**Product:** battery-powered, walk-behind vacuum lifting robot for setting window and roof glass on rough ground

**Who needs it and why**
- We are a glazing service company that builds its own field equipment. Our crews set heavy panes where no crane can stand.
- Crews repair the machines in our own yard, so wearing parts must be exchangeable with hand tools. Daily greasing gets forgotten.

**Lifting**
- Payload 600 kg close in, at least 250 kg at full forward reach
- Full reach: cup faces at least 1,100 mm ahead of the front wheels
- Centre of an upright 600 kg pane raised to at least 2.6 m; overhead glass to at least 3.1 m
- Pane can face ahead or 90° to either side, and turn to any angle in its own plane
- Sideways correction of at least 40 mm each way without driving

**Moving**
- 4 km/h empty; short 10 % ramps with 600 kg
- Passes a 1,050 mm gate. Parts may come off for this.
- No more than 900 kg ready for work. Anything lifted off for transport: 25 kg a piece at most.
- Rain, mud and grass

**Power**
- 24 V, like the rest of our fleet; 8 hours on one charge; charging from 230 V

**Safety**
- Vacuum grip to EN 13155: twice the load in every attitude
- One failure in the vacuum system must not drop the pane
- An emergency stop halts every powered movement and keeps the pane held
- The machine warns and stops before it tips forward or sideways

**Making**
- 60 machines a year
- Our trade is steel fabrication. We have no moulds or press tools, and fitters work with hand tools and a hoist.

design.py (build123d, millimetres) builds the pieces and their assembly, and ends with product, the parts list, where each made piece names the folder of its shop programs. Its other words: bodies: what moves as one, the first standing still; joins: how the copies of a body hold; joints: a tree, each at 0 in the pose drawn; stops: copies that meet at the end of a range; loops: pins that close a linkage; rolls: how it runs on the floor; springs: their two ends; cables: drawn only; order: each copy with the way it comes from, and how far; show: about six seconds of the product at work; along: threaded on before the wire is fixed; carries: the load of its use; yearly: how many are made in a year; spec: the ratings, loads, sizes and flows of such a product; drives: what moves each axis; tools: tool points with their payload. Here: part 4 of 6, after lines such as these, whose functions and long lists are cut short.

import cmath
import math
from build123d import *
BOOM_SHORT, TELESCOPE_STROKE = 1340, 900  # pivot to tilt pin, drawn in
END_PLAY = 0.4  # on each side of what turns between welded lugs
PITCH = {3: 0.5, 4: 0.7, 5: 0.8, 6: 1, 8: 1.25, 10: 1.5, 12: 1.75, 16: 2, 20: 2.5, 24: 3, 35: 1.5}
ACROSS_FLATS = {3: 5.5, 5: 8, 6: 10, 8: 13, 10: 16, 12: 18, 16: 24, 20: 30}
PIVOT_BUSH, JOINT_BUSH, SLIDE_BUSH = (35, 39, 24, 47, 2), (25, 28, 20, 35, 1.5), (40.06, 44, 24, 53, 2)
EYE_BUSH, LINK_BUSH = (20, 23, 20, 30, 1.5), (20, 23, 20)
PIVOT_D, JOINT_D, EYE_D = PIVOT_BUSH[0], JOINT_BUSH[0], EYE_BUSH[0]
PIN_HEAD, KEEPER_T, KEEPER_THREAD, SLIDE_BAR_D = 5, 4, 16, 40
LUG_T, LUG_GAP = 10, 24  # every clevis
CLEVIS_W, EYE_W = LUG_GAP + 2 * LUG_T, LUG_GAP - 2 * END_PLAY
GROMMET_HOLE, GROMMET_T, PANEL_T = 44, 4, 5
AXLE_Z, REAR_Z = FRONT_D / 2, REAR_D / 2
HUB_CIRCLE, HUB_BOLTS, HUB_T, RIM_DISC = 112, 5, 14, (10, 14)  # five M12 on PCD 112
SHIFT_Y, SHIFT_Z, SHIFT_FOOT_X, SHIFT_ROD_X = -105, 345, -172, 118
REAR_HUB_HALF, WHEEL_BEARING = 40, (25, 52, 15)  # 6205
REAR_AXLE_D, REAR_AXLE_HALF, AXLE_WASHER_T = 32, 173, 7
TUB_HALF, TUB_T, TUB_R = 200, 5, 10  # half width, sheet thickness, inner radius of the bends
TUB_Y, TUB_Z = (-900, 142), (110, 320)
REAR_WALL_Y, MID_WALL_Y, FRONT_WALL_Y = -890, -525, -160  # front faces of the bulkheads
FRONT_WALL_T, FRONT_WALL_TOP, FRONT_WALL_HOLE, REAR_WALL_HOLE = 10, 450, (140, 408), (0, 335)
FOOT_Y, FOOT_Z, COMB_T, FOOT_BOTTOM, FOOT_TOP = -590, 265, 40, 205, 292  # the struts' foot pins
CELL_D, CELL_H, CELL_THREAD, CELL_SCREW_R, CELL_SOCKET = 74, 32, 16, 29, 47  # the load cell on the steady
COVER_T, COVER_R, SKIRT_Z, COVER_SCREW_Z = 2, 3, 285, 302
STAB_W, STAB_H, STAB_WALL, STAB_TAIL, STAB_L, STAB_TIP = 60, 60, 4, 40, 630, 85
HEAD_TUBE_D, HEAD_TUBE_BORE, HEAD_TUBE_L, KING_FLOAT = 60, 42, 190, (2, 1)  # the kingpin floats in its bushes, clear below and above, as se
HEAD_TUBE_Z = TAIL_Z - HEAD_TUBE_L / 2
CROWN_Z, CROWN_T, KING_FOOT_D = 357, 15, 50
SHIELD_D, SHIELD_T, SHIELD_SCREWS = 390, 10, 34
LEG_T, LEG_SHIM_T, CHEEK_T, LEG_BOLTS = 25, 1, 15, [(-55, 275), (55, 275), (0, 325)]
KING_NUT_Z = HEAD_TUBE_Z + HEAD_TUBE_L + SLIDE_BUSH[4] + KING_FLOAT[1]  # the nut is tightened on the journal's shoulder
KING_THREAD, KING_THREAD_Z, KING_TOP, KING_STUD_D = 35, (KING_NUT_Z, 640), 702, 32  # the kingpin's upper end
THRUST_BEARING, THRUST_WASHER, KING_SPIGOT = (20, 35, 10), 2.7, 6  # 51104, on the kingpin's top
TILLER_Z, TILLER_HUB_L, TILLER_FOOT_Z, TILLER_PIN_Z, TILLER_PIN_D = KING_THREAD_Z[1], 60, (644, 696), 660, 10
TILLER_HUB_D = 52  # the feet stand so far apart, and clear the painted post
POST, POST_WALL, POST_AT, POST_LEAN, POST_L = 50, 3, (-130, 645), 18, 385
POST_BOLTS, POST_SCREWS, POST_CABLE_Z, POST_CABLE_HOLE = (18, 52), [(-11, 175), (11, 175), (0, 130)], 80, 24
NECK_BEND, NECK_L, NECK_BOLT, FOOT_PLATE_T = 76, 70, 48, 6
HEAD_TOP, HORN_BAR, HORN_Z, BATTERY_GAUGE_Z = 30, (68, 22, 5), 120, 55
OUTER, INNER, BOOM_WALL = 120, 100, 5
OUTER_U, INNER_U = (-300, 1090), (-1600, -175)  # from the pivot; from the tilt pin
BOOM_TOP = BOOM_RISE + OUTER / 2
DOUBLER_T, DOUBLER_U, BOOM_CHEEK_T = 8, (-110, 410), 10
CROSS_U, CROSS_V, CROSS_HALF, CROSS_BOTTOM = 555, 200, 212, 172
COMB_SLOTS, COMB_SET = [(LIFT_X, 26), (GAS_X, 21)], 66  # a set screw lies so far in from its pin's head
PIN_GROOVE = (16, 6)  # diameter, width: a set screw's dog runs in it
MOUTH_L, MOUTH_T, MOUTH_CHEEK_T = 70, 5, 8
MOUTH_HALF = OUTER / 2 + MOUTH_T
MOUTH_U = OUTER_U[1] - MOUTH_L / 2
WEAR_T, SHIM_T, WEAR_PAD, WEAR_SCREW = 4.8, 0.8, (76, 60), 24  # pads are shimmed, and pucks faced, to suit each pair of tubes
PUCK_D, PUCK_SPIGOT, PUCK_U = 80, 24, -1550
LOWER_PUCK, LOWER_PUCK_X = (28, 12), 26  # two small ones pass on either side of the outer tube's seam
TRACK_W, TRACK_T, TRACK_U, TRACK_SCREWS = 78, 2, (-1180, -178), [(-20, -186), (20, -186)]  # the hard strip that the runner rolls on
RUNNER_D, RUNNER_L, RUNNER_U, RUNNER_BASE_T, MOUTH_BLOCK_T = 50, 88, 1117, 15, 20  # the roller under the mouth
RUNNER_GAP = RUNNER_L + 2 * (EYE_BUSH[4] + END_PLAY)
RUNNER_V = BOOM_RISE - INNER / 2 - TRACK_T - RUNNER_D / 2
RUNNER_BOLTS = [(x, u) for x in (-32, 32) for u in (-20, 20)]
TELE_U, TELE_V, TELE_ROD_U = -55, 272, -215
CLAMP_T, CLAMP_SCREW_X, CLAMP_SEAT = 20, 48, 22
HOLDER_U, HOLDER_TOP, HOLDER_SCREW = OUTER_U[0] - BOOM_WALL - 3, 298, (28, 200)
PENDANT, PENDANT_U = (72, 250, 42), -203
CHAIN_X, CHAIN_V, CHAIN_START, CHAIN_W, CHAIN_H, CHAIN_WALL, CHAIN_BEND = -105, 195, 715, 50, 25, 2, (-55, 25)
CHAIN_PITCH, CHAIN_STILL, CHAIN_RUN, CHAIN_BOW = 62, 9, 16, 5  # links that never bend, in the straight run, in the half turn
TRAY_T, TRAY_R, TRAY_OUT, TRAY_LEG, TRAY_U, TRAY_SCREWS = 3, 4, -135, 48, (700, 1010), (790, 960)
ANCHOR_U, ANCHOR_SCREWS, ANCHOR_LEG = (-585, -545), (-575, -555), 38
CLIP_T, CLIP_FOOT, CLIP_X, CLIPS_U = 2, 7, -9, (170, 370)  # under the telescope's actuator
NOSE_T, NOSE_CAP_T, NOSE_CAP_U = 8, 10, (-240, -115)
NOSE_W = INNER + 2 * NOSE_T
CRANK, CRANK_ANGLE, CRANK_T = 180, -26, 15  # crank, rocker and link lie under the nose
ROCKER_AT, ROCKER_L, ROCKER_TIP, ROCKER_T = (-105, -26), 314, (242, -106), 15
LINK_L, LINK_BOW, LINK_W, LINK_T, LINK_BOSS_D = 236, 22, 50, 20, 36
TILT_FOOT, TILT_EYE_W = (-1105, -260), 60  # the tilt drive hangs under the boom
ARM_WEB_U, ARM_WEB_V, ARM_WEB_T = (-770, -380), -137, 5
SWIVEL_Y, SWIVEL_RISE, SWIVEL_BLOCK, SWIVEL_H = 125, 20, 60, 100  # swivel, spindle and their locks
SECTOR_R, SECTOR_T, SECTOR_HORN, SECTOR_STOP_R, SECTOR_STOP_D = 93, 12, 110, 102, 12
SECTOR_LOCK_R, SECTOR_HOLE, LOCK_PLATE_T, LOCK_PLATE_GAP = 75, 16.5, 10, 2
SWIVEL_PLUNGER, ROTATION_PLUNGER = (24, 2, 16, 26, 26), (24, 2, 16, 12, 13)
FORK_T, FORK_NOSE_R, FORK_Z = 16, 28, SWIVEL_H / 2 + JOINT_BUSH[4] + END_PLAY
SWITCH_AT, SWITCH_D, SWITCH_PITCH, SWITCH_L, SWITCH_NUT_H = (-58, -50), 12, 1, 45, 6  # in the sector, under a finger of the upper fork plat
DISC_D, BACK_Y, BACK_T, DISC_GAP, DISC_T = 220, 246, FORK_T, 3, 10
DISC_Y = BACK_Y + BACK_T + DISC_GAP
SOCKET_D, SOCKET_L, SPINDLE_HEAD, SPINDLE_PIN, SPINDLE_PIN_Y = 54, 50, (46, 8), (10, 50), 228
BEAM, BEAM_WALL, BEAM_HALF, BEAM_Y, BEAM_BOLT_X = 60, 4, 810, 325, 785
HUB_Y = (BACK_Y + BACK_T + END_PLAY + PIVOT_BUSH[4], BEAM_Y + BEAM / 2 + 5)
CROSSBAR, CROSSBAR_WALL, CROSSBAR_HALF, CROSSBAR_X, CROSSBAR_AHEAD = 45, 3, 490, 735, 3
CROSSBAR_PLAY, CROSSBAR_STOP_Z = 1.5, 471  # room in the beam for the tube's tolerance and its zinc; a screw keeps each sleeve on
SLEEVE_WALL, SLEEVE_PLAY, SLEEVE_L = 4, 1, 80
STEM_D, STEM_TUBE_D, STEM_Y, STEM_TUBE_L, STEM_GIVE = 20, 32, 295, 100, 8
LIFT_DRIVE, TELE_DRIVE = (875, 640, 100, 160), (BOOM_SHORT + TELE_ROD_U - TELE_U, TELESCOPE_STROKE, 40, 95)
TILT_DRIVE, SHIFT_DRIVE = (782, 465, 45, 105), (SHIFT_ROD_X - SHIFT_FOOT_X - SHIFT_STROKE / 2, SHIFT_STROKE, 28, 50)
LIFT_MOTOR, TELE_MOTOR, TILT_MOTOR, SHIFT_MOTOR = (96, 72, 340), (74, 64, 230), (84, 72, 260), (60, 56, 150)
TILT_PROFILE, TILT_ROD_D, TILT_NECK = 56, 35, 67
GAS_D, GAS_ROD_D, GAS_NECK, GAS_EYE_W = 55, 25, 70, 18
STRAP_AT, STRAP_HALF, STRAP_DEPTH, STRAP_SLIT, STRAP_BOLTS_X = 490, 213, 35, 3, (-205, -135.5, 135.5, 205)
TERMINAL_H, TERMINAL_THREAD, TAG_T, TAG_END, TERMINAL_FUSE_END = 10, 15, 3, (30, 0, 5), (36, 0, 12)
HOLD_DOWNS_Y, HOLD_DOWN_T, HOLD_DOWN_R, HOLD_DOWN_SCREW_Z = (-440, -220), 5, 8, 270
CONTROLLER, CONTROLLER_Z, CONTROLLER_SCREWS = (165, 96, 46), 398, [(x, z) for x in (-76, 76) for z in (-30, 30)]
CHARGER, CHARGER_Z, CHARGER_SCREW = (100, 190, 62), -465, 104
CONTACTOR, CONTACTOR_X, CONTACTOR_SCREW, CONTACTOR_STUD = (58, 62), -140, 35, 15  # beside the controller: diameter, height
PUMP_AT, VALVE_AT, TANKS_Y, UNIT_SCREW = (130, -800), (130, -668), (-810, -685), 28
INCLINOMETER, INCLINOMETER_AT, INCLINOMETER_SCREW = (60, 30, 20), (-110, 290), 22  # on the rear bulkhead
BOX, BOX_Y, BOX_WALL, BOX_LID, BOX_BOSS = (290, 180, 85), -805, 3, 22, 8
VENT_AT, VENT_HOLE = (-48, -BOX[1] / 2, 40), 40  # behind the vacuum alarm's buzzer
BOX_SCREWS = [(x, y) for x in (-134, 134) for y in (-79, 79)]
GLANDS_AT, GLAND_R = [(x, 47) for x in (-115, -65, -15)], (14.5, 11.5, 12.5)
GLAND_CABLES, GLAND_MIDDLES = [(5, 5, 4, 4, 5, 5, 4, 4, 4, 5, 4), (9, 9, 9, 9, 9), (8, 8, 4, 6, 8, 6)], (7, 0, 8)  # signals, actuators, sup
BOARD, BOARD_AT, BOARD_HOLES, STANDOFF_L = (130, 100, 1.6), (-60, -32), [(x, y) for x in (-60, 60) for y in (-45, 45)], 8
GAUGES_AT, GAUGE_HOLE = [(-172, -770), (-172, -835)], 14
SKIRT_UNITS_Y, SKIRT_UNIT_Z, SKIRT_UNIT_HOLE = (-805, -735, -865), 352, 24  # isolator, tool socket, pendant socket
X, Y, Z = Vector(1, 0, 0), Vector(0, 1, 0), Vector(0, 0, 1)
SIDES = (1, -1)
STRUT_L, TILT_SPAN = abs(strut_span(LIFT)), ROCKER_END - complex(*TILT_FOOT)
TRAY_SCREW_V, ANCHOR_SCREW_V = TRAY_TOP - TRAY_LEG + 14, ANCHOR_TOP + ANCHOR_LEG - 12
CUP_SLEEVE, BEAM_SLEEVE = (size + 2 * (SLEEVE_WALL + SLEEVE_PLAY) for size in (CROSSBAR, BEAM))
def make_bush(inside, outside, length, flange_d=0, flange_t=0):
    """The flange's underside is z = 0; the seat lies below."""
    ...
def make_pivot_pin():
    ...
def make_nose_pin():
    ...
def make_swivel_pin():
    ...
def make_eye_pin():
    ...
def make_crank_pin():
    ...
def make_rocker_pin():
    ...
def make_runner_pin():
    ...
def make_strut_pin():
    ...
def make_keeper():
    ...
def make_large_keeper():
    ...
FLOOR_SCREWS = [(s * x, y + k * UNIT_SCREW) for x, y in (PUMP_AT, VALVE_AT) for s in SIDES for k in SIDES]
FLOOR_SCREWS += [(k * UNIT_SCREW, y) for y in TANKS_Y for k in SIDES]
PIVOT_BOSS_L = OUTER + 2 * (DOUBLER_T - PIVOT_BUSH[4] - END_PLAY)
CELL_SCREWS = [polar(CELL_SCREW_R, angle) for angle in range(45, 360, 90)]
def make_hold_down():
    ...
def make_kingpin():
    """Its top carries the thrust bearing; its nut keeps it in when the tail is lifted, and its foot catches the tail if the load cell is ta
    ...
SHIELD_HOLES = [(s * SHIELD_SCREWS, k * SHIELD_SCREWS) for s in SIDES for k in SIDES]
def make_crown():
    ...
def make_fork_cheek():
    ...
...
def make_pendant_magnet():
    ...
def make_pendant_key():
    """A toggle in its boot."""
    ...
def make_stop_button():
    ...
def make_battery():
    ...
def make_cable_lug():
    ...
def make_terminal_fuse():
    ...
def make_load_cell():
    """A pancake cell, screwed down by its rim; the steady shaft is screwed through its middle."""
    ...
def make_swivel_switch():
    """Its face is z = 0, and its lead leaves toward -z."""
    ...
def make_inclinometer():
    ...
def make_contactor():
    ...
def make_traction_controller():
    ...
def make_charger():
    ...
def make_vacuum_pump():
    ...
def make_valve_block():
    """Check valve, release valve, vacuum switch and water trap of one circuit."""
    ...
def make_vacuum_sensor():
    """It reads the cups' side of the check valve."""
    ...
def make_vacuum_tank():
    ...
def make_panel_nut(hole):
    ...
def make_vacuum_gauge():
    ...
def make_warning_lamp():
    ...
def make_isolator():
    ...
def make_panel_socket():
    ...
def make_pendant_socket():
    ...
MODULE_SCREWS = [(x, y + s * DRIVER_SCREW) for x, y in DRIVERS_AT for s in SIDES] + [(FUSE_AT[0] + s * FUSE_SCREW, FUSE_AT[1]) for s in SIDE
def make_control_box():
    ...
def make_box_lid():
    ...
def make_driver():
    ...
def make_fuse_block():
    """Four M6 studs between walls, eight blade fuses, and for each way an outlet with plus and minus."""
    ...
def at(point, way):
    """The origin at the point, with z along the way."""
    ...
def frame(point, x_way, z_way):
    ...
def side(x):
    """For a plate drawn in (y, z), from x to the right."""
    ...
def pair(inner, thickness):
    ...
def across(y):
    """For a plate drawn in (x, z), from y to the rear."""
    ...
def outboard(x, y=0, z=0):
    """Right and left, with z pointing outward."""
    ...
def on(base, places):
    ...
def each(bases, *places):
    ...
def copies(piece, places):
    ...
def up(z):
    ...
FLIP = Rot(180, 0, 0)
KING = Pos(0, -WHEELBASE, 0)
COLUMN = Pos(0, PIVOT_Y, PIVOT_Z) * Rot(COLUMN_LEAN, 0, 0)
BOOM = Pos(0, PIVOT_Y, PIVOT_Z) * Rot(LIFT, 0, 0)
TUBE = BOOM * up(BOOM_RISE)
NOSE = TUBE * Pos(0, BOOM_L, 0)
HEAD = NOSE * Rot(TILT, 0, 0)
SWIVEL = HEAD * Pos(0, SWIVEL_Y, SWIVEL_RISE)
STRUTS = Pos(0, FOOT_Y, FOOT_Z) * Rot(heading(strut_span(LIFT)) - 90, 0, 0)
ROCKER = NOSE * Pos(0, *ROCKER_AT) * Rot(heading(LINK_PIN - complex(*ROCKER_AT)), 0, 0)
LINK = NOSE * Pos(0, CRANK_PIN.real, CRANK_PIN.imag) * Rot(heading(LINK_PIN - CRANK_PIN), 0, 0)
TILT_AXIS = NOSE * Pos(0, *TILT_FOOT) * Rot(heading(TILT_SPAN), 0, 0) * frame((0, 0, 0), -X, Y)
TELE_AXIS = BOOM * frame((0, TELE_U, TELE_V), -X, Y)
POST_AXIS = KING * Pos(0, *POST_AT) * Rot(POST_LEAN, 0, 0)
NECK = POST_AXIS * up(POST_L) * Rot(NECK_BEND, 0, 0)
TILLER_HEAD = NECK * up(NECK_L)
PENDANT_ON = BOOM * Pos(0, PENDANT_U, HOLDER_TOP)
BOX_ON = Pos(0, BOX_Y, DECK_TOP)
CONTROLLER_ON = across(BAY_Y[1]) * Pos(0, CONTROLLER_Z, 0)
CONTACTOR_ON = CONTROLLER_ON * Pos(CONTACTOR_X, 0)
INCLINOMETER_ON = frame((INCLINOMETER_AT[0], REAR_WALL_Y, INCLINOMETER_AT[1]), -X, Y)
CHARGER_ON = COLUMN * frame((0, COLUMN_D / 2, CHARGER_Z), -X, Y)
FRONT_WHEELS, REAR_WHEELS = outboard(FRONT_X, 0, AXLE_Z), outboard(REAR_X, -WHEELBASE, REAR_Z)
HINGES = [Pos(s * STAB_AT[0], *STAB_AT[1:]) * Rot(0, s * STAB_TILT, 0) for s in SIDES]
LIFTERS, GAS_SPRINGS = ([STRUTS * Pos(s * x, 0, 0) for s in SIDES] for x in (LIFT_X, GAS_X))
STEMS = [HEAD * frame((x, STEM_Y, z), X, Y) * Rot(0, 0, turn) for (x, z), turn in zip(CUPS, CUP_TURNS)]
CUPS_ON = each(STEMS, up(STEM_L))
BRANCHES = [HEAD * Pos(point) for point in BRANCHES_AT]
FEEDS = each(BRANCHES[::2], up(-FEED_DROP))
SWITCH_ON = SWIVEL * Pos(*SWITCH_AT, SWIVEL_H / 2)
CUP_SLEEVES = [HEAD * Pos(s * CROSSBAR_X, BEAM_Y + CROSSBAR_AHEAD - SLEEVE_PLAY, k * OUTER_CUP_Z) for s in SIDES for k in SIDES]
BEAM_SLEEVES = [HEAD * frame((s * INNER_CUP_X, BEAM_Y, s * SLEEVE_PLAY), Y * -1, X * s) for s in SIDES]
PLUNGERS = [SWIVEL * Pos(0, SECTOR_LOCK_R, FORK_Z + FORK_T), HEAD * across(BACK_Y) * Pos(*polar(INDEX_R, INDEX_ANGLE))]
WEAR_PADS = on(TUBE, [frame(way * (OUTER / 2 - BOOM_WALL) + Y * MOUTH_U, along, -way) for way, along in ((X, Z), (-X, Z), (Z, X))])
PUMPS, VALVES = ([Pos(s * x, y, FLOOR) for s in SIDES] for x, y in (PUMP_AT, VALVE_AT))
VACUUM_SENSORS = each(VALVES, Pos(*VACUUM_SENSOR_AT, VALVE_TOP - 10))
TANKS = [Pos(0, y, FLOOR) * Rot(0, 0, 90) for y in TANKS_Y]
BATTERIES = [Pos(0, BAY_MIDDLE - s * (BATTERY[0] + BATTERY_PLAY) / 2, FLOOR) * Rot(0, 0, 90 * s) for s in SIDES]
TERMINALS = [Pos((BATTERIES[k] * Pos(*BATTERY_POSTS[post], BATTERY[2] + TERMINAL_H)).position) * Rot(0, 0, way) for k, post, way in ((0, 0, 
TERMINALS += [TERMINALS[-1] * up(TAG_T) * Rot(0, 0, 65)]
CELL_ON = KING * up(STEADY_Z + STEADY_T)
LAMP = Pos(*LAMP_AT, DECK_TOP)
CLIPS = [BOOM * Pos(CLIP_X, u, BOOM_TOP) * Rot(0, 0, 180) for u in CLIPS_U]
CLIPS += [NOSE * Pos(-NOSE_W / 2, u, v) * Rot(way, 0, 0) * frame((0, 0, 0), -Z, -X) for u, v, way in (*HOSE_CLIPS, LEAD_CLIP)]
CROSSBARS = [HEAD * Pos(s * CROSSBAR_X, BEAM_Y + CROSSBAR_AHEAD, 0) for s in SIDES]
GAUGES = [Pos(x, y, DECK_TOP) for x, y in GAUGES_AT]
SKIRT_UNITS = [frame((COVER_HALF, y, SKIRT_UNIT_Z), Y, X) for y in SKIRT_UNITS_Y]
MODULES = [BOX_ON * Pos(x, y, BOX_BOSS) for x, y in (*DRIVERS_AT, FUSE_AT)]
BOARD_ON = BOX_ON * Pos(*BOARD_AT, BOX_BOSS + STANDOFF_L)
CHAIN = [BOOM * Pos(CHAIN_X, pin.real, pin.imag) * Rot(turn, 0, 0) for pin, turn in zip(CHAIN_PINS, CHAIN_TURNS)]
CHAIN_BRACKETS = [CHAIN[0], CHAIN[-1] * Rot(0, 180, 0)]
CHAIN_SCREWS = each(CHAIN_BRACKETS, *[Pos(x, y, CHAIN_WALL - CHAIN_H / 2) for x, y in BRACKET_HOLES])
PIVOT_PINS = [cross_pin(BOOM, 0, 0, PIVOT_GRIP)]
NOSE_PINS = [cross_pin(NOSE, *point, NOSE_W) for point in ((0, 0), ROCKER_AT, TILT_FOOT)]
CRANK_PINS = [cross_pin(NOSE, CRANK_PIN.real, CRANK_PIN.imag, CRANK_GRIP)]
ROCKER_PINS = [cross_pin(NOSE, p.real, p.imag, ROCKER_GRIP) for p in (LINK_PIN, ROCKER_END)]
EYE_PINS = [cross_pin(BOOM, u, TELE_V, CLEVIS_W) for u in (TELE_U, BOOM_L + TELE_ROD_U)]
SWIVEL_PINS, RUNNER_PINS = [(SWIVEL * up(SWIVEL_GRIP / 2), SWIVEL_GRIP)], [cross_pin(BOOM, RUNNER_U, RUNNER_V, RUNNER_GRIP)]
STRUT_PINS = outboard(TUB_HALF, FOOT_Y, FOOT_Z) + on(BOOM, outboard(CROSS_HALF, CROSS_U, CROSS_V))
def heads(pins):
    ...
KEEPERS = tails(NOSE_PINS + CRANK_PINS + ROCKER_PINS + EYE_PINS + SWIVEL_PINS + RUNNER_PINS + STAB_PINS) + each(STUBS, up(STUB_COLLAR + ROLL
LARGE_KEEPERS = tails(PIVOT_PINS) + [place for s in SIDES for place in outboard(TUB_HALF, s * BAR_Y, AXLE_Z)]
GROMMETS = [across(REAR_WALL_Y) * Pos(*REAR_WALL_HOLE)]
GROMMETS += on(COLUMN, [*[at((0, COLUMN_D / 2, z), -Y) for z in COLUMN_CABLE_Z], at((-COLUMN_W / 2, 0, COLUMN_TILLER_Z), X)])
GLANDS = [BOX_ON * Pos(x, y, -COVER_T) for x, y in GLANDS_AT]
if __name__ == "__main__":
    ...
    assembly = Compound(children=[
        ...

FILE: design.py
        *copies(make_hex_bolt(12, 60), [Pos(x, SHIFT_Y, SHIFT_Z + CLEVIS_W / 2) for x in (SHIFT_FOOT_X, SHIFT_ROD_X)]),  # Shift bolt
        *copies(make_lock_nut(12), [Pos(x, SHIFT_Y, SHIFT_Z - CLEVIS_W / 2) * FLIP for x in (SHIFT_FOOT_X, SHIFT_ROD_X)]),  # Shift nut
        # steering
        KING * make_kingpin(),  # Kingpin-1
        KING * up(CROWN_Z) * make_crown(),  # Crown-1
        *copies(make_fork_cheek(), on(KING, pair(LEG_T / 2 + LEG_SHIM_T, CHEEK_T))),  # Fork cheek
        KING * side(-LEG_T / 2) * make_leg(),  # Leg-1
        *copies(make_leg_shim(), on(KING, pair(LEG_T / 2, LEG_SHIM_T))),  # Leg shim
        *copies(make_hex_bolt(10, 25), on(KING, [place for y, z in LEG_BOLTS for place in outboard(LEG_T / 2 + LEG_SHIM_T + CHEEK_T, y, z)])),  # Leg bolt
        KING * at((0, 0, REAR_Z), X) * make_rear_axle(),  # Rear axle-1
        KING * up(CROWN_Z + CROWN_T) * make_shield(),  # Shield-1
        *copies(make_button_screw(8, 20), [KING * Pos(x, y, CROWN_Z + CROWN_T + SHIELD_T) for x, y in SHIELD_HOLES]),  # Shield screw
        *copies(make_bush(*SLIDE_BUSH), on(KING, [up(HEAD_TUBE_Z + HEAD_TUBE_L), up(HEAD_TUBE_Z) * FLIP])),  # Kingpin bush
        KING * up(KING_NUT_Z) * make_shaft_nut(),  # Kingpin nut-1
        *copies(make_rear_rim(), REAR_WHEELS),  # Rear rim
        *copies(make_rear_tyre(), REAR_WHEELS),  # Rear tyre
        *copies(make_ring(34.1, *WHEEL_BEARING[1:]), each(REAR_WHEELS, up(-REAR_HUB_HALF), up(REAR_HUB_HALF) * FLIP)),  # Wheel bearing outer
        *copies(make_ring(WHEEL_BEARING[0], 33.6, WHEEL_BEARING[2]), each(REAR_WHEELS, up(-REAR_HUB_HALF), up(REAR_HUB_HALF) * FLIP)),  # Wheel bearing inner
        *copies(make_wheel_spacer(), each(REAR_WHEELS, up(WHEEL_BEARING[2] - REAR_HUB_HALF))),  # Wheel spacer
        *copies(make_axle_washer(), each(REAR_WHEELS, up(REAR_HUB_HALF))),  # Axle washer
        *copies(make_lock_nut(16), each(REAR_WHEELS, up(REAR_HUB_HALF + AXLE_WASHER_T))),  # Axle nut
        KING * up(TILLER_Z) * make_tiller_hub(),  # Tiller hub-1
        *copies(make_tiller_foot(), on(KING, pair(TILLER_HUB_D / 2, FOOT_PLATE_T))),  # Tiller foot
        KING * at((0, -POST / 2, TILLER_PIN_Z), Y) * make_dowel(TILLER_PIN_D, POST),  # Tiller pin-1
        KING * up(KING_TOP) * make_thrust_balls(),  # Thrust bearing lower-1
        KING * up(KING_TOP + THRUST_BEARING[2] - THRUST_WASHER) * make_ring(THRUST_BEARING[0] + 1, THRUST_BEARING[1], THRUST_WASHER),  # Thrust bearing upper-1
        KING * make_thrust_cap(),  # Thrust cap-1
        KING * make_steady_shaft(),  # Steady shaft-1
        CELL_ON * up(CELL_H) * make_nut(CELL_THREAD, ACROSS_FLATS[CELL_THREAD], STEADY_NUT_H),  # Steady nut-1
        POST_AXIS * make_tiller_post(),  # Tiller post-1
        NECK * make_tiller_neck(),  # Tiller neck-1
        *copies(make_post_sleeve(), [POST_AXIS * at((-TILLER_HUB_D / 2, 0, z), X) for z in POST_BOLTS]),  # Post sleeve
        POST_AXIS * across(POST_WALL + PANEL_T - POST / 2) * make_relief_plate(),  # Relief plate-1
        *copies(make_hex_bolt(10, 80), [POST_AXIS * at((TILLER_HUB_D / 2 + FOOT_PLATE_T, 0, z), X) for z in POST_BOLTS]),  # Post bolt
        *copies(make_lock_nut(10), [POST_AXIS * at((-TILLER_HUB_D / 2 - FOOT_PLATE_T, 0, z), -X) for z in POST_BOLTS]),  # Post nut
        *copies(make_button_screw(5, 8), [POST_AXIS * at((x, -POST / 2, z), -Y) for x, z in POST_SCREWS]),  # Post screw
        POST_AXIS * at((0, -POST / 2, POST_CABLE_Z), Y) * make_grommet(POST_CABLE_HOLE, POST_WALL),  # Post grommet-1
        TILLER_HEAD * make_tiller_head(),  # Tiller head-1
        TILLER_HEAD * make_belly_button(),  # Belly button-1
        TILLER_HEAD * at((0, HEAD_TOP, BATTERY_GAUGE_Z), Y) * make_battery_gauge(),  # Battery gauge-1
        TILLER_HEAD * frame((0, HEAD_TOP, HORN_Z), X, Y) * make_horn_bar(),  # Horn bar-1
        *copies(make_throttle_wing(), [TILLER_HEAD * frame((s * 40, 16, 204), Z * -s, X * s) for s in SIDES]),  # Throttle wing
        NECK * at((POST / 2, 0, NECK_BOLT), X) * make_hex_bolt(8, 60),  # Neck bolt-1
        NECK * at((-POST / 2, 0, NECK_BOLT), -X) * make_lock_nut(8),  # Neck nut-1
        # outer boom
        TUBE * make_outer_tube(),  # Outer tube-1
        TUBE * across(OUTER_U[0]) * make_boom_cap(),  # Boom cap-1
        *copies(make_mouth_band(), [TUBE * Pos(0, MOUTH_U, 0) * Rot(0, 0, turn) for turn in (0, 180)]),  # Mouth band
        *copies(make_mouth_cheek(), on(TUBE * Pos(0, MOUTH_U, 0), pair(MOUTH_HALF, MOUTH_CHEEK_T))),  # Mouth cheek
        *copies(make_doubler(), on(BOOM, pair(OUTER / 2, DOUBLER_T))),  # Doubler
        *copies(make_boom_cheek(), on(BOOM, pair(OUTER / 2 + DOUBLER_T, BOOM_CHEEK_T))),  # Boom cheek
        BOOM * across(CROSS_U + COMB_T / 2) * make_crosshead(),  # Crosshead-1
        *copies(make_boom_lug(), on(BOOM * Pos(0, TELE_U, BOOM_TOP), pair(LUG_GAP / 2, LUG_T))),  # Boom lug
        *copies(make_pivot_pin(), heads(PIVOT_PINS)),  # Pivot pin
        *copies(make_wear_pad(), each(WEAR_PADS, up(SHIM_T))),  # Wear pad
        *copies(make_pad_shim(), WEAR_PADS),  # Pad shim
        *copies(make_button_screw(8, 14), each(WEAR_PADS, *[Pos(s * WEAR_SCREW, 0, -BOOM_WALL - MOUTH_T) * FLIP for s in SIDES])),  # Pad screw
        BOOM * Pos(0, MOUTH_U, RUNNER_BASE_V + RUNNER_BASE_T) * make_mouth_block(),  # Mouth block-1
        BOOM * Pos(0, MOUTH_U, RUNNER_BASE_V) * make_runner_base(),  # Runner base-1
        *copies(make_runner_lug(), on(BOOM, pair(RUNNER_GAP / 2, RUNNER_BASE_T))),  # Runner lug
        *copies(make_hex_bolt(12, 30), [BOOM * Pos(x, MOUTH_U + u, RUNNER_BASE_V) * FLIP for x, u in RUNNER_BOLTS]),  # Runner bolt
        BOOM * at((-RUNNER_L / 2, RUNNER_U, RUNNER_V), X) * make_runner(),  # Runner-1
        *copies(make_runner_pin(), heads(RUNNER_PINS)),  # Runner pin
        BOOM * make_pendant_holder(),  # Pendant holder-1
        *copies(make_button_screw(5, 8), [BOOM * at((s * HOLDER_SCREW[0], HOLDER_U, HOLDER_SCREW[1]), -Y) for s in SIDES]),  # Holder screw
        PENDANT_ON * make_pendant(),  # Pendant-1
        *copies(make_pendant_key(), [PENDANT_ON * Pos(x, y, PENDANT[2]) for x, y in PENDANT_KEYS]),  # Pendant key
        *copies(make_pendant_magnet(), [PENDANT_ON * Pos(0, y, 0) for y in PENDANT_MAGNETS]),  # Pendant magnet
        PENDANT_ON * Pos(*PENDANT_STOP, PENDANT[2]) * make_stop_button(),  # Stop button-1
        BOOM * make_chain_tray(),  # Chain tray-1
        *copies(make_button_screw(5, 8), [BOOM * at((-OUTER / 2 - TRAY_T, u, TRAY_SCREW_V), -X) for u in TRAY_SCREWS]),  # Tray screw
        CHAIN_BRACKETS[0] * make_chain_run(),  # Chain run-1
        *copies(chain_link(), CHAIN[CHAIN_STILL:-1]),  # Chain link
        CHAIN_BRACKETS[1] * chain_link(bracket=True),  # Chain bracket-1
        *copies(make_button_screw(5, 12), CHAIN_SCREWS),  # Chain screw
        *copies(make_lock_nut(5), each(CHAIN_SCREWS, FLIP * up(CHAIN_WALL + TRAY_T))),  # Chain nut
        *copies(make_clip(47), CLIPS[:2]),  # Cable clip
        *copies(make_clip(27), CLIPS[2:4]),  # Hose clip
        CLIPS[4] * make_clip(6, 4),  # Lead clip-1
        *copies(make_button_screw(4, 6), each(CLIPS, up(CLIP_T))),  # Clip screw
        TELE_AXIS * gear_motor(TELE_DRIVE, TELE_MOTOR),  # Telescope motor-1
        TELE_AXIS * barrel(TELE_DRIVE, capped=True),  # Telescope barrel-1
        TELE_AXIS * barrel_cap(TELE_DRIVE),  # Telescope cap-1
        TELE_AXIS * up(TELE_DRIVE[0] + TELESCOPE_STROKE) * piston_rod(TELE_DRIVE),  # Telescope rod-1
        BOOM * up(CROSS_TOP) * across(CROSS_U + CLAMP_T / 2) * make_actuator_clamp(),  # Actuator clamp-1
        *copies(make_cap_screw(8, 35), [BOOM * Pos(s * CLAMP_SCREW_X, CROSS_U, CROSS_TOP + CLAMP_SEAT) for s in SIDES]),  # Clamp screw
        # lift
        *copies(gear_motor(LIFT_DRIVE, LIFT_MOTOR), LIFTERS),  # Lift motor
        *copies(barrel(LIFT_DRIVE, capped=True), LIFTERS),  # Lift barrel
        *copies(barrel_cap(LIFT_DRIVE), LIFTERS),  # Lift cap
        *copies(piston_rod(LIFT_DRIVE), each(LIFTERS, up(STRUT_L))),  # Lift rod
        *copies(make_gas_spring(), GAS_SPRINGS),  # Gas spring
        *copies(piston_rod(LIFT_DRIVE, GAS_ROD_D, width=GAS_EYE_W), each(GAS_SPRINGS, up(STRUT_L))),  # Gas spring rod
        STRUTS * up(STRAP_AT) * make_strut_strap(),  # Strut strap-1
        *copies(make_cap_screw(6, 80), [STRUTS * at((x, -STRAP_DEPTH, STRAP_AT + CLAMP_T / 2), -Y) for x in STRAP_BOLTS_X]),  # Strap screw
        *copies(make_lock_nut(6), [STRUTS * at((x, STRAP_DEPTH, STRAP_AT + CLAMP_T / 2), Y) for x in STRAP_BOLTS_X]),  # Strap nut
        *copies(make_strut_pin(), STRUT_PINS),  # Strut pin
        *copies(make_set_screw(8, 12, dog=4), [pin * at((-s * (PIN_GROOVE[0] / 2 + 12), 0, -COMB_SET), X * -s) for pin, s in zip(STRUT_PINS, 2 * SIDES)]),  # Strut set screw
        # inner boom and tilt
        NOSE * make_inner_tube(),  # Inner tube-1
        NOSE * across(INNER_U[1] + BOOM_WALL) * make_inner_cap(),  # Inner cap-1
        NOSE * up(-INNER / 2 - TRACK_T) * make_track_strip(),  # Track strip-1
        *copies(make_button_screw(5, 6), [NOSE * Pos(x, u, -INNER / 2 - TRACK_T) * FLIP for x, u in TRACK_SCREWS]),  # Track screw
        *copies(make_wear_puck(), [NOSE * at(way * (INNER / 2) + Y * PUCK_U, way) for way in (X, -X, Z)]),  # Wear puck
        *copies(make_lower_puck(), [NOSE * at((s * LOWER_PUCK_X, PUCK_U, -INNER / 2), -Z) for s in SIDES]),  # Lower puck
        *copies(make_nose_plate(), on(NOSE, pair(INNER / 2, NOSE_T))),  # Nose plate
        NOSE * up(INNER / 2) * make_nose_cap(),  # Nose cap-1
        *copies(make_nose_lug(), on(NOSE * Pos(0, TELE_ROD_U, INNER / 2 + NOSE_CAP_T), pair(LUG_GAP / 2, LUG_T))),  # Nose lug
        NOSE * up(ARM_WEB_V) * make_arm_web(),  # Arm web-1
        *copies(make_arm_spacer(), on(NOSE, outboard(TILT_EYE_W / 2 + END_PLAY, *TILT_FOOT))),  # Arm spacer
        NOSE * make_chain_anchor(),  # Chain anchor-1
        *copies(make_button_screw(6, 10), [NOSE * at((-NOSE_W / 2 - TRAY_T, u, ANCHOR_SCREW_V), -X) for u in ANCHOR_SCREWS]),  # Anchor screw
        *copies(make_nose_pin(), heads(NOSE_PINS)),  # Nose pin
        *copies(make_eye_pin(), heads(EYE_PINS)),  # Eye pin
        *copies(make_crank_pin(), heads(CRANK_PINS)),  # Crank pin
        *copies(make_rocker_pin(), heads(ROCKER_PINS)),  # Rocker pin
        *copies(make_joint_boss(), each((HEAD, ROCKER), side(-JOINT_BOSS_L / 2))),  # Joint boss
        *copies(make_rocker(), on(ROCKER, pair(LUG_GAP / 2, ROCKER_T))),  # Rocker
        LINK * side(-LINK_T / 2) * make_curved_link(),  # Curved link-1
        LINK * side(-LINK_BOSS_L / 2) * make_link_boss(),  # Link boss-1
        TILT_AXIS * gear_motor(TILT_DRIVE, TILT_MOTOR, JOINT_D, profile=TILT_PROFILE, width=TILT_EYE_W),  # Tilt motor-1
        TILT_AXIS * barrel(TILT_DRIVE, TILT_ROD_D, TILT_NECK, TILT_PROFILE),  # Tilt barrel-1
        TILT_AXIS * up(abs(TILT_SPAN)) * piston_rod(TILT_DRIVE, TILT_ROD_D, TILT_NECK, radius=22),  # Tilt rod-1
        # head
        *copies(make_crank_plate(), on(HEAD, pair(SWIVEL_BLOCK / 2, CRANK_T))),  # Crank plate
        SWIVEL * make_swivel_block(),  # Swivel block-1
        SWIVEL * up(SWIVEL_H / 2 - SECTOR_T) * make_sector(),  # Sector-1
        SWITCH_ON * make_swivel_switch(),  # Swivel switch-1
        SWITCH_ON * up(-SECTOR_T) * FLIP * make_nut(SWITCH_D, ACROSS_FLATS[SWITCH_D], SWITCH_NUT_H),  # Switch nut-1
        *copies(make_swivel_pin(), heads(SWIVEL_PINS)),  # Swivel pin
        SWIVEL * up(FORK_Z) * make_upper_fork_plate(),  # Upper fork plate-1
        SWIVEL * up(-FORK_Z - FORK_T) * make_lower_fork_plate(),  # Lower fork plate-1
        SWIVEL * up(SWIVEL_H / 2 - SECTOR_T - LOCK_PLATE_GAP - LOCK_PLATE_T) * make_lock_plate(),  # Lock plate-1
        SWIVEL * Pos(0, SECTOR_STOP_R, FORK_Z + FORK_T - 28) * make_dowel(SECTOR_STOP_D, 28),  # Swivel stop-1
        HEAD * across(BACK_Y + BACK_T) * make_back_disc(),  # Back disc-1
        HEAD * across(BACK_Y + BACK_T) * Rot(0, 0, 90) * make_spindle_socket(),  # Spindle socket-1
        PLUNGERS[0] * make_plunger_body(*SWIVEL_PLUNGER),  # Swivel plunger body-1
        PLUNGERS[0] * make_plunger_pin(*SWIVEL_PLUNGER),  # Swivel plunger pin-1
        PLUNGERS[1] * make_plunger_body(*ROTATION_PLUNGER),  # Plunger body-1
        PLUNGERS[1] * make_plunger_pin(*ROTATION_PLUNGER),  # Plunger pin-1
        HEAD * across(SOCKET_BACK) * Rot(0, 0, 90) * make_spindle(),  # Spindle-1
        HEAD * at((-SPINDLE_PIN[1] / 2, SPINDLE_PIN_Y, 0), X) * make_dowel(*SPINDLE_PIN),  # Spindle pin-1
        HEAD * at((0, SHOULDER_Y, 0), Y) * make_spindle_washer(),  # Spindle washer-1
        HEAD * at((0, SHOULDER_Y + 5, 0), Y) * make_lock_nut(20),  # Spindle nut-1
        HEAD * across(DISC_Y + DISC_T) * make_index_disc(),  # Index disc-1
        HEAD * across(HUB_Y[1]) * make_hub(),  # Hub-1
        *copies(make_gusset(), [HEAD * Rot(0, turn, 0) * side(x - 4) for turn in (0, 180) for x in (-40, 40)]),  # Gusset
        HEAD * Pos(0, BEAM_Y, 0) * make_beam(),  # Beam-1
        *copies(make_tube_plug(BEAM, BEAM_WALL), on(HEAD, outboard(BEAM_HALF, BEAM_Y))),  # Beam plug
        *copies(make_hex_bolt(10, 75), [HEAD * Pos(s * BEAM_BOLT_X, BEAM_Y, BEAM / 2) for s in SIDES]),  # Beam bolt
        *copies(make_lock_nut(10), [HEAD * Pos(s * BEAM_BOLT_X, BEAM_Y, -BEAM / 2) * FLIP for s in SIDES]),  # Beam nut
        *copies(make_nut_plate(), [HEAD * frame((s * CROSSBAR_X, BEAM_Y - BEAM / 2 + BEAM_WALL, 0), X * s, Y) for s in SIDES]),  # Nut plate
        *copies(make_crossbar(), CROSSBARS),  # Crossbar
        *copies(make_tube_plug(CROSSBAR, CROSSBAR_WALL), [HEAD * frame((s * CROSSBAR_X, BEAM_Y + CROSSBAR_AHEAD, k * CROSSBAR_HALF), X, Z * k) for s in SIDES for k in SIDES]),  # Crossbar plug
        *copies(make_cap_screw(5, 6), each(CROSSBARS, *[at((0, -CROSSBAR / 2, s * CROSSBAR_STOP_Z), -Y) for s in SIDES])),  # Crossbar stop
        *copies(make_cup_sleeve(), CUP_SLEEVES),  # Cup sleeve
        *copies(make_beam_sleeve(), BEAM_SLEEVES),  # Beam sleeve
        *copies(make_nut(10, 17, WELD_NUT_H), [place * at((0, -size / 2, 0), -Y) for places, size in ((CUP_SLEEVES, CUP_SLEEVE), (BEAM_SLEEVES, BEAM_SLEEVE)) for place in places]),  # Weld nut

        *copies(make_hex_bolt(10, 60), each(CUP_SLEEVES, at((0, SLEEVE_PLAY + CROSSBAR / 2 - CROSSBAR_WALL - 60, 0), -Y))),  # Sleeve bolt
        *copies(make_clamp_lever(*CROSSBAR_LEVER), each(CROSSBARS, frame((0, CROSSBAR / 2 - CROSSBAR_WALL, 0), Z, -Y))),  # Crossbar lever
        *copies(make_clamp_lever(*SLEEVE_LEVER), each(BEAM_SLEEVES, frame((0, SLEEVE_PLAY + BEAM / 2 - BEAM_WALL, 0), Z, -Y))),  # Sleeve lever
        *copies(make_stem_tube(), STEMS),  # Stem tube
        *copies(make_stem(), STEMS),  # Stem
        *copies(make_stem_spring(), each(STEMS, up(STEM_TUBE_L))),  # Stem spring
        *copies(make_ring(17, 30, 3), each(STEMS, FLIP)),  # Stem washer
        *copies(make_lock_nut(16), each(STEMS, FLIP * up(3))),  # Stem nut
        *copies(make_cup_plate(), CUPS_ON),  # Cup plate
        *copies(make_cup_seal(), CUPS_ON),  # Cup seal
        *copies(make_cup_coupling(), CUPS_ON),  # Cup coupling
        *copies(make_hose_branch(), BRANCHES),  # Hose branch
        *copies(make_feed_coupling(), FEEDS),  # Feed coupling
        # bushes and keepers
        *copies(make_bush(*PIVOT_BUSH), on(COLUMN, outboard(PIVOT_BOSS_L / 2)) + on(HEAD, [at((0, HUB_Y[1], 0), Y), at((0, HUB_Y[0], 0), -Y)])),  # Pivot bush
        *copies(make_bush(*JOINT_BUSH), each((HEAD, ROCKER), *outboard(JOINT_BOSS_L / 2)) + on(SWIVEL, [up(SWIVEL_H / 2), FLIP * up(SWIVEL_H / 2)])),  # Joint bush
        *copies(make_bush(*JOINT_BUSH), each(HINGES, up(STAB_H / 2), FLIP * up(STAB_H / 2))),  # Joint bush
        *copies(make_bush(*EYE_BUSH), on(LINK, outboard(LINK_BOSS_L / 2)) + on(BOOM, outboard(RUNNER_L / 2, RUNNER_U, RUNNER_V))),  # Eye bush
        LINK * at((LINK_T / 2, LINK_L, 0), X) * make_bush(*LINK_BUSH),  # Link bush-1
        *copies(make_keeper(), KEEPERS),  # Keeper
        *copies(make_large_keeper(), LARGE_KEEPERS),  # Large keeper
        *copies(make_button_screw(8, 16), each(KEEPERS + LARGE_KEEPERS, up(KEEPER_T))),  # Keeper screw
        # supply, controls and vacuum
        *copies(make_battery(), BATTERIES),  # Battery
        TERMINALS[0] * make_terminal_fuse(),  # Terminal fuse-1
        *copies(make_cable_lug(), TERMINALS[1:]),  # Cable lug
        *copies(make_hex_bolt(8, 16), each(TERMINALS[:3] + TERMINALS[4:], up(TAG_T))),  # Terminal bolt
        CELL_ON * make_load_cell(),  # Load cell-1
        *copies(make_cap_screw(6, 45), [CELL_ON * Pos(x, y, CELL_H) for x, y in CELL_SCREWS]),  # Cell screw
        *copies(make_hold_down(), [Pos(0, y, 0) for y in HOLD_DOWNS_Y]),  # Hold down
        *copies(make_button_screw(5, 10), [place for y in HOLD_DOWNS_Y for place in outboard(TUB_HALF, y, HOLD_DOWN_SCREW_Z)]),  # Hold down screw
        CONTROLLER_ON * make_traction_controller(),  # Traction controller-1
        *copies(make_cap_screw(5, 10), [CONTROLLER_ON * Pos(x, y, 5) for x, y in CONTROLLER_SCREWS]),  # Controller screw
        CONTACTOR_ON * make_contactor(),  # Contactor-1
        *copies(make_cap_screw(5, 10), [CONTACTOR_ON * Pos(s * CONTACTOR_SCREW, 0, 5) for s in SIDES]),  # Controller screw
        INCLINOMETER_ON * make_inclinometer(),  # Inclinometer-1
        *copies(make_cap_screw(4, 25), [INCLINOMETER_ON * Pos(s * INCLINOMETER_SCREW, 0, INCLINOMETER[2]) for s in SIDES]),  # Inclinometer screw
        CHARGER_ON * make_charger(),  # Charger-1
        *copies(make_button_screw(5, 10), [CHARGER_ON * Pos(0, s * CHARGER_SCREW, 4) for s in SIDES]),  # Charger screw
        *copies(make_vacuum_pump(), PUMPS),  # Vacuum pump
        *copies(make_valve_block(), VALVES),  # Valve block
        *copies(make_vacuum_sensor(), VACUUM_SENSORS),  # Vacuum sensor
        *copies(make_vacuum_tank(), TANKS),  # Vacuum tank
        *copies(make_button_screw(6, 14), [Pos(x, y, TUB_Z[0]) * FLIP for x, y in FLOOR_SCREWS]),  # Floor screw
        *copies(make_vacuum_gauge(), GAUGES),  # Vacuum gauge
        *copies(make_panel_nut(GAUGE_HOLE), each(GAUGES, FLIP * up(COVER_T))),  # Gauge nut
        LAMP * make_warning_lamp(),  # Warning lamp-1
        SKIRT_UNITS[0] * make_isolator(),  # Isolator-1
        SKIRT_UNITS[1] * make_panel_socket(),  # Panel socket-1
        SKIRT_UNITS[2] * make_pendant_socket(),  # Pendant socket-1
        *copies(make_panel_nut(SKIRT_UNIT_HOLE), each([*SKIRT_UNITS, LAMP], FLIP * up(COVER_T))),  # Panel nut
        BOX_ON * make_control_box(),  # Control box-1
        BOX_ON * up(BOX[2]) * make_box_lid(),  # Box lid-1
        *copies(make_button_screw(6, 10), [BOX_ON * Pos(x, y, -COVER_T) * FLIP for x, y in BOX_SCREWS]),  # Box screw
        *copies(make_button_screw(5, 30), [BOX_ON * Pos(x, y, BOX[2] + BOX_LID) for x, y in BOX_SCREWS]),  # Lid screw
        *copies(make_driver(), MODULES[:5]),  # Actuator driver
        MODULES[5] * make_fuse_block(),  # Fuse block-1
        *copies(make_cap_screw(4, 8), [BOX_ON * Pos(x, y, BOX_BOSS + 3) for x, y in MODULE_SCREWS]),  # Module screw
        *copies(make_standoff(), [BOARD_ON * Pos(x, y, -STANDOFF_L) for x, y in BOARD_HOLES]),  # Standoff
        BOARD_ON * make_control_board(),  # Control board-1
        *copies(make_cap_screw(3, 6), [BOARD_ON * Pos(x, y, BOARD[2]) for x, y in BOARD_HOLES]),  # Board screw
        *copies(make_grommet(), GROMMETS),  # Grommet
        across(FRONT_WALL_Y) * Pos(*FRONT_WALL_HOLE) * make_grommet(wall=FRONT_WALL_T),  # Wall grommet-1
        BOX_ON * at(VENT_AT, Y) * make_grommet(VENT_HOLE, BOX_WALL),  # Sound vent-1
        GLANDS[0] * make_gland(GLAND_R[0], GLAND_CABLES[0], GLAND_MIDDLES[0]),  # Signal gland-1
        GLANDS[1] * make_gland(GLAND_R[1], GLAND_CABLES[1], GLAND_MIDDLES[1]),  # Actuator gland-1
        GLANDS[2] * make_gland(GLAND_R[2], GLAND_CABLES[2], GLAND_MIDDLES[2]),  # Supply gland-1
    ])


# ================================================================ the product
BLUE, RED, ZINC, BLACK = "#1c2fb4 paint", "#dc1e16 paint", "zinc steel", "black plastic"
S355, S235, DC01, ALLOY = "structural steel S355", "mild steel S235", "steel DC01", "alloy steel 42CrMo4"


def made(material, finish, *names):
    return {name: {"folder": name.lower().replace(" ", "_"), "material": material, "finish": finish} for name in names}


def standard(size, *names, **more):
    return {name: {"bought": size, **more} for name in names}


def unit(title, parts):
    """The parts of one bought unit: name, then material, finish, grams and threads."""
    keys = ("material", "finish", "grams", "threads")
    return {name: {"bought": title, **dict(zip(keys, facts))} for name, facts in parts.items()}


def thread(size, start, end, male=False, pitch=None):
    return {"male": male, "d": size, "pitch": pitch or PITCH[size], "from": list(start), "to": list(end)}


def n(piece, first=1, last=None):
    """Names of copies: n("Pin", 3) is Pin-3 alone, n("Pin", 1, 3) all three."""
    return [f"{piece}-{k}" for k in range(first, (last or first) + 1)]


def one(*pieces, copy=1):
    return [f"{piece}-{copy}" for piece in pieces]


def two(*pieces):
    return [name for piece in pieces for name in n(piece, 1, 2)]


def spot(place, x=0, y=0, z=0):
    return [round(v, 3) for v in (place * Pos(x, y, z)).position]


def aim(place, way):
    return [round(v, 5) for v in (place * Pos(way)).position - place.position]


def joined(how, piece, *others):
    return [[piece, other, how] for other in others]


def put(names, way=None, travel=None, place=Pos()):
    step = {"put": [names] if isinstance(names, str) else names}
    return step if way is None else {**step, "from": aim(place, way), "travel": travel}


def put_by(names, *moves, place=Pos()):
    """Comes in by several straight moves, given from its place outward."""
    return {"put": [names] if isinstance(names, str) else names, "path": [aim(place, move) for move in moves]}


def each_side(piece, travel, first=1, place=Pos(), way=X):
    """The right copy from the right, then the left one from the left."""
    return [put(n(piece, first + k), way * s, travel, place) for k, s in enumerate(SIDES)]


def group(name, *steps):
    return {"group": name, "steps": list(steps)}


def pinned(pin, keeper):
    """A pin from one side, then its keeper and screw from the other; keeper counts through both sizes."""
    place = (KEEPERS + LARGE_KEEPERS)[keeper - 1]
    return [put(pin, -Z, 200, place), *kept(keeper)]


def kept(keeper):
    place = (KEEPERS + LARGE_KEEPERS)[keeper - 1]
    return [put(keeper_names(keeper)[0], Z, 30, place), put(keeper_names(keeper)[1], Z, 30, place)]


def keeper_names(*numbers):
    return [name for k in numbers for name in (f"Keeper-{k}" if k <= len(KEEPERS) else f"Large keeper-{k - len(KEEPERS)}", f"Keeper screw-{k}")]


def actuator(prefix, title, grams, rod_finish="chrome"):
    finishes = (("aluminium", "#26292e paint"), ("aluminium", "aluminium"), ("stainless steel", rod_finish), ("PA6", BLACK))
    return unit(title, {f"{prefix} {part}": (*finish, g) for part, finish, g in zip(("motor", "barrel", "rod", "cap"), finishes, grams)})


def lever(name, stud, grams):
    size, length, _ = stud
    return unit(f"ratcheting clamping lever M{size} x {length}", {name: ("zinc", BLACK, grams, [thread(size, (0, 0, length), (0, 0, 0), True)])})


def lined_bush(name, sizes, grams):
    inside, outside, length, *flange = sizes
    kind = f"flanged bush {inside:.0f} x {outside} x {length + flange[1]:g}" if flange else f"bush {inside} x {outside} x {length}"
    return unit(f"{kind}, ISO 3547, bronze backed, lined with PTFE", {name: ("bronze", "bronze", grams)})


def plunger(prefix, sizes, grams):
    size, pitch, pin, *_ = sizes
    body = ("steel", ZINC, grams[0], [thread(size, (0, 0, 0), (0, 0, -FORK_T), True, pitch)])
    return unit(f"spring index plunger M{size} x {pitch:g}, hardened pin {pin}", {f"{prefix} body": body, f"{prefix} pin": ("steel", BLACK, grams[1])})


FLOOR_THREADS = [thread(6, (0, s * UNIT_SCREW, 0), (0, s * UNIT_SCREW, 12)) for s in SIDES]


def panel_threads(hole, depth):
    return [thread(hole - 0.2, (0, 0, 0), (0, 0, -depth), True, 1.5)]


pieces = {
    **made(S355, BLUE, "Tub", "Spine", "Rear bulkhead", "Middle bulkhead", "Front bulkhead", "Hinge backing", "Foot block", "Column", "Column cap", "Pivot boss"),
    **made(S355, BLUE, "Tail beam", "Tail cap", "Head tube", "Steady", "Steady cheek", "Upper lug", "Lower lug", "Stop peg", "Steering stop", "Shift lug"),
    **made(S355, BLUE, "Kingpin", "Crown", "Fork cheek", "Tiller hub", "Tiller foot", "Thrust cap"),
    **made(S355, BLUE, "Outer tube", "Boom cap", "Mouth band", "Mouth cheek", "Mouth block", "Doubler", "Boom cheek", "Crosshead", "Boom lug"),
    **made(DC01, BLUE, "Deck", "Hood top", "Hood side"),
    **made(S235, RED, "Ballast plate", "Right mudguard", "Left mudguard", "Mudguard flange", "Chain tray", "Chain anchor", "Tiller post", "Tiller neck", "Post sleeve"),
    **made(S355, RED, "Stabiliser arm", "Stabiliser tip", "Stabiliser boss", "Stub plate", "Roller stub"),
    **made(S355, RED, "Slide plate", "Apron", "Tie plate", "Carriage lug"),
    **made(S355, RED, "Inner tube", "Inner cap", "Nose plate", "Nose cap", "Nose lug", "Arm web", "Arm spacer"),
    **made(S355, "#3a3e42 paint", "Shield", "Ballast bar", "Ballast collar"),
    **made(S355, ZINC, "Leg", "Rear axle", "Runner base", "Runner lug", "Joint boss", "Rocker", "Curved link", "Link boss", "Swivel block", "Sector"),
    **made("structural steel S690", ZINC, "Crank plate"),
    **made(S355, ZINC, "Upper fork plate", "Lower fork plate", "Lock plate", "Back disc", "Spindle socket", "Index disc", "Hub", "Gusset"),
    **made(S355, ZINC, "Beam", "Nut plate", "Crossbar", "Cup sleeve", "Beam sleeve", "Stem tube"),
    **made(S235, ZINC, "Hold down", "Pendant holder", "Wheel spacer", "Axle washer", "Spindle washer", "Large keeper", "Relief plate"),
    **made(S235, "black paint", "Keeper"),
    # 42CrMo4 is bought quenched and tempered; what runs in a lined bush is hard chromed
    **made(ALLOY, "chrome", "Pivot pin", "Nose pin", "Swivel pin", "Stabiliser pin", "Eye pin", "Crank pin", "Rocker pin", "Runner pin", "Strut pin", "Spindle"),
    **made(ALLOY, ZINC, "Drop pin", "Runner", "Stem"),
    **made("steel C45", ZINC, "Steady shaft"),
    **made("rubber EPDM", "black rubber", "Battery frame"),
    **made("hardened shaft steel", "chrome", "Slide bar"),
    **made("stainless spring steel 301", "stainless steel", "Track strip"),
    **made("acetal (POM)", "#23272e plastic", "Roller", "Wear pad", "Wear puck", "Lower puck"),
    **made("aluminium 6061-T6", "aluminium", "Actuator clamp", "Strut strap"),
    **made("stainless steel 304", "stainless steel", "Stem spring", "Pad shim", "Leg shim"),
    **made("FR4", "green", "Control board"),
    # screws and bolts without a lock nut are set with medium threadlocker, but for those of the terminals and the cups' sleeves
    **standard("ISO7380 M4x6", "Clip screw"),
    **standard("ISO7380 M5x6", "Column screw", "Track screw"),
    **standard("ISO7380 M5x8", "Post screw", "Cover screw", "Holder screw", "Tray screw"),
    **standard("ISO7380 M5x10", "Hold down screw", "Charger screw"),
    **standard("ISO7380 M5x12", "Chain screw"),
    **standard("ISO7380 M5x30", "Lid screw"),
    **standard("ISO7380 M6x8", "Mudguard screw"),
    **standard("ISO7380 M6x10", "Anchor screw", "Box screw"),
    **standard("ISO7380 M6x14", "Floor screw"),
    **standard("ISO7380 M8x16", "Keeper screw"),
    **standard("ISO7380 M8x20", "Shield screw"),
    **standard("ISO4762 M3x6", "Board screw"),
    **standard("ISO4762 M4x8", "Module screw"),
    **standard("ISO4762 M4x25", "Inclinometer screw"),
    **standard("ISO4762 M5x6", "Crossbar stop"),
    **standard("ISO4762 M5x10", "Controller screw"),
    **standard("ISO4762 M6x45", "Cell screw"),
    **standard("ISO4762 M6x80", "Strap screw"),
    **standard("ISO4762 M8x35", "Clamp screw"),
    **standard("ISO4017 M8x16", "Terminal bolt", "Tail screw"),
    **standard("ISO4017 M8x60", "Neck bolt"),
    **standard("ISO4017 M10x25", "Axle bolt", "Leg bolt"),
    **standard("ISO4017 M10x60", "Sleeve bolt"),
    **standard("ISO4017 M10x75", "Beam bolt"),
    **standard("ISO4017 M10x80", "Post bolt"),
    **standard("ISO4017 M12x20", "Wheel bolt"),
    **standard("ISO4017 M12x30", "Runner bolt"),
    **standard("ISO4017 M12x60", "Shift bolt"),
    **standard("ISO4032 M16", "Steady nut"),
    **standard("ISO4035 M12x1", "Switch nut"),
    **standard("ISO7040 M5", "Chain nut"),
    **standard("ISO7040 M6", "Strap nut"),
    **standard("ISO7040 M8", "Neck nut"),
    **standard("ISO7040 M10", "Post nut", "Beam nut"),
    **standard("ISO7040 M12", "Shift nut"),
    **standard("ISO7040 M16", "Axle nut", "Stem nut"),
    **standard("ISO7040 M20", "Spindle nut"),
    **standard("ISO7089 M16", "Stem washer"),
    **standard("ISO2338 8x60", "Pin handle"),
    **standard("ISO2338 10x50", "Tiller pin", "Spindle pin"),
    **standard("ISO2338 12x28", "Swivel stop"),
    **standard("BEARING 6205", "Wheel bearing outer", "Wheel bearing inner"),
    **unit("thrust ball bearing 51104, 20 x 35 x 10, static rating 26 kN, greased", {"Thrust bearing lower": ("steel", "steel", 27), "Thrust bearing upper": ("steel", "steel", 13)}),
    **standard("ORING 36x2.5", "Friction ring"),
    **lined_bush("Pivot bush", PIVOT_BUSH, 60),
    **lined_bush("Joint bush", JOINT_BUSH, 28),
    **lined_bush("Slide bush", SLIDE_BUSH, 70),
    **lined_bush("Kingpin bush", SLIDE_BUSH, 70),
    **lined_bush("Eye bush", EYE_BUSH, 23),
    **lined_bush("Link bush", LINK_BUSH, 18),
    **unit("nylon button head screw M8 x 14", {"Pad screw": ("PA6", BLACK, 1.3, [thread(8, (0, 0, 0), (0, 0, -14), True)])}),
    **unit("self-locking shaft nut GUK M35 x 1.5", {"Kingpin nut": ("steel", ZINC, 85, [thread(KING_THREAD, (0, 0, 0), (0, 0, SHAFT_NUT_H))])}),
    **unit("dog point set screw ISO 4028 M8 x 12", {"Strut set screw": ("steel", "blackened steel", 3, [thread(8, (0, 0, 0), (0, 0, -8), True)])}),
    **unit("weld nut DIN 929 M10", {"Weld nut": ("steel", ZINC, 10, [thread(10, (0, 0, 0), (0, 0, WELD_NUT_H))])}),
    **unit("weld-on lashing ring 1 t", {"Lashing ring": ("steel", BLUE, 170)}),
    **lever("Collar lever", COLLAR_LEVER, 60),
    **lever("Crossbar lever", CROSSBAR_LEVER, 100),
    **lever("Sleeve lever", SLEEVE_LEVER, 110),
    **unit("one-sided cable clamp 47 x 10", {"Cable clip": ("steel", ZINC, 15)}),
    **unit("one-sided cable clamp 27 x 10", {"Hose clip": ("steel", ZINC, 11)}),
    **unit("one-sided cable clamp for 4", {"Lead clip": ("steel", ZINC, 5)}),
    **unit("ribbed plug for square tube 60", {"Beam plug": ("LDPE", BLACK, 18)}),
    **unit("ribbed plug for square tube 45", {"Crossbar plug": ("LDPE", BLACK, 11)}),
    **unit("grommet 44 x 36 for a 5 mm wall", {"Grommet": ("rubber EPDM", "black rubber", 7)}),
    **unit("grommet 44 x 36 for a 10 mm wall", {"Wall grommet": ("rubber EPDM", "black rubber", 10)}),
    **unit("split multi-cable gland 44, IP65, 12 cables of 4 to 7", {"Signal gland": ("rubber EPDM", "black rubber", 16)}),
    **unit("split multi-cable gland 44, IP65, 5 cables of 9", {"Actuator gland": ("rubber EPDM", "black rubber", 15)}),
    **unit("split multi-cable gland 44, IP65, 7 cables of 4 to 8", {"Supply gland": ("rubber EPDM", "black rubber", 15)}),
    **unit("snap-in sound vent 40 for a 3 mm wall, IP67", {"Sound vent": ("rubber EPDM", "black rubber", 2)}),
    **unit("grommet 24 x 16 for a 3 mm wall", {"Post grommet": ("rubber EPDM", "black rubber", 3)}),
    **unit("hexagon standoff M3 x 8, male and female", {"Standoff": ("brass", "brass", 2, [thread(3, (0, 0, 0), (0, 0, -5), True), thread(3, (0, 0, STANDOFF_L), (0, 0, 1))])}),
    **plunger("Swivel plunger", SWIVEL_PLUNGER, (130, 150)),
    **plunger("Plunger", ROTATION_PLUNGER, (105, 130)),
    **unit("wheel 17 x 8.00-8, puncture-proof turf tyre", {"Front rim": ("steel", "#c4c8cc paint", 3200), "Front tyre": ("rubber", "black rubber", 7500)}),
    **unit("wheel 13 x 5.00-6, puncture-proof, hub for 6205", {"Rear rim": ("steel", "#c4c8cc paint", 1700), "Rear tyre": ("rubber", "black rubber", 3300)}),
    **unit("transaxle gear motor 24 V 1500 W, 60:1, axle load 1500 kg, with differential, spring brake 16 N m and Hall sensor", {
        "Transaxle": ("steel", "#2c2e30 paint", 15000),
        "Traction motor": ("aluminium", "aluminium", 11500),
        "Front hub": ("steel", "blackened steel", 2800, [thread(12, (x, y, 0), (x, y, -HUB_T)) for x, y in HUB_HOLES]),
    }),
    # every actuator has lined bushes in its eyes, a self-locking screw, a brake, an absolute position sensor and two end switches
    **actuator("Lift", "linear actuator 24 V 16 A, 12 kN push and pull, stroke 640, with brake, position sensor and end switches", (4600, 2000, 2400, 12), "blackened steel"),
    **actuator("Telescope", "linear actuator 24 V 15 A, 15 kN, stroke 900, with brake, position sensor and end switches", (4500, 2900, 3200, 12)),
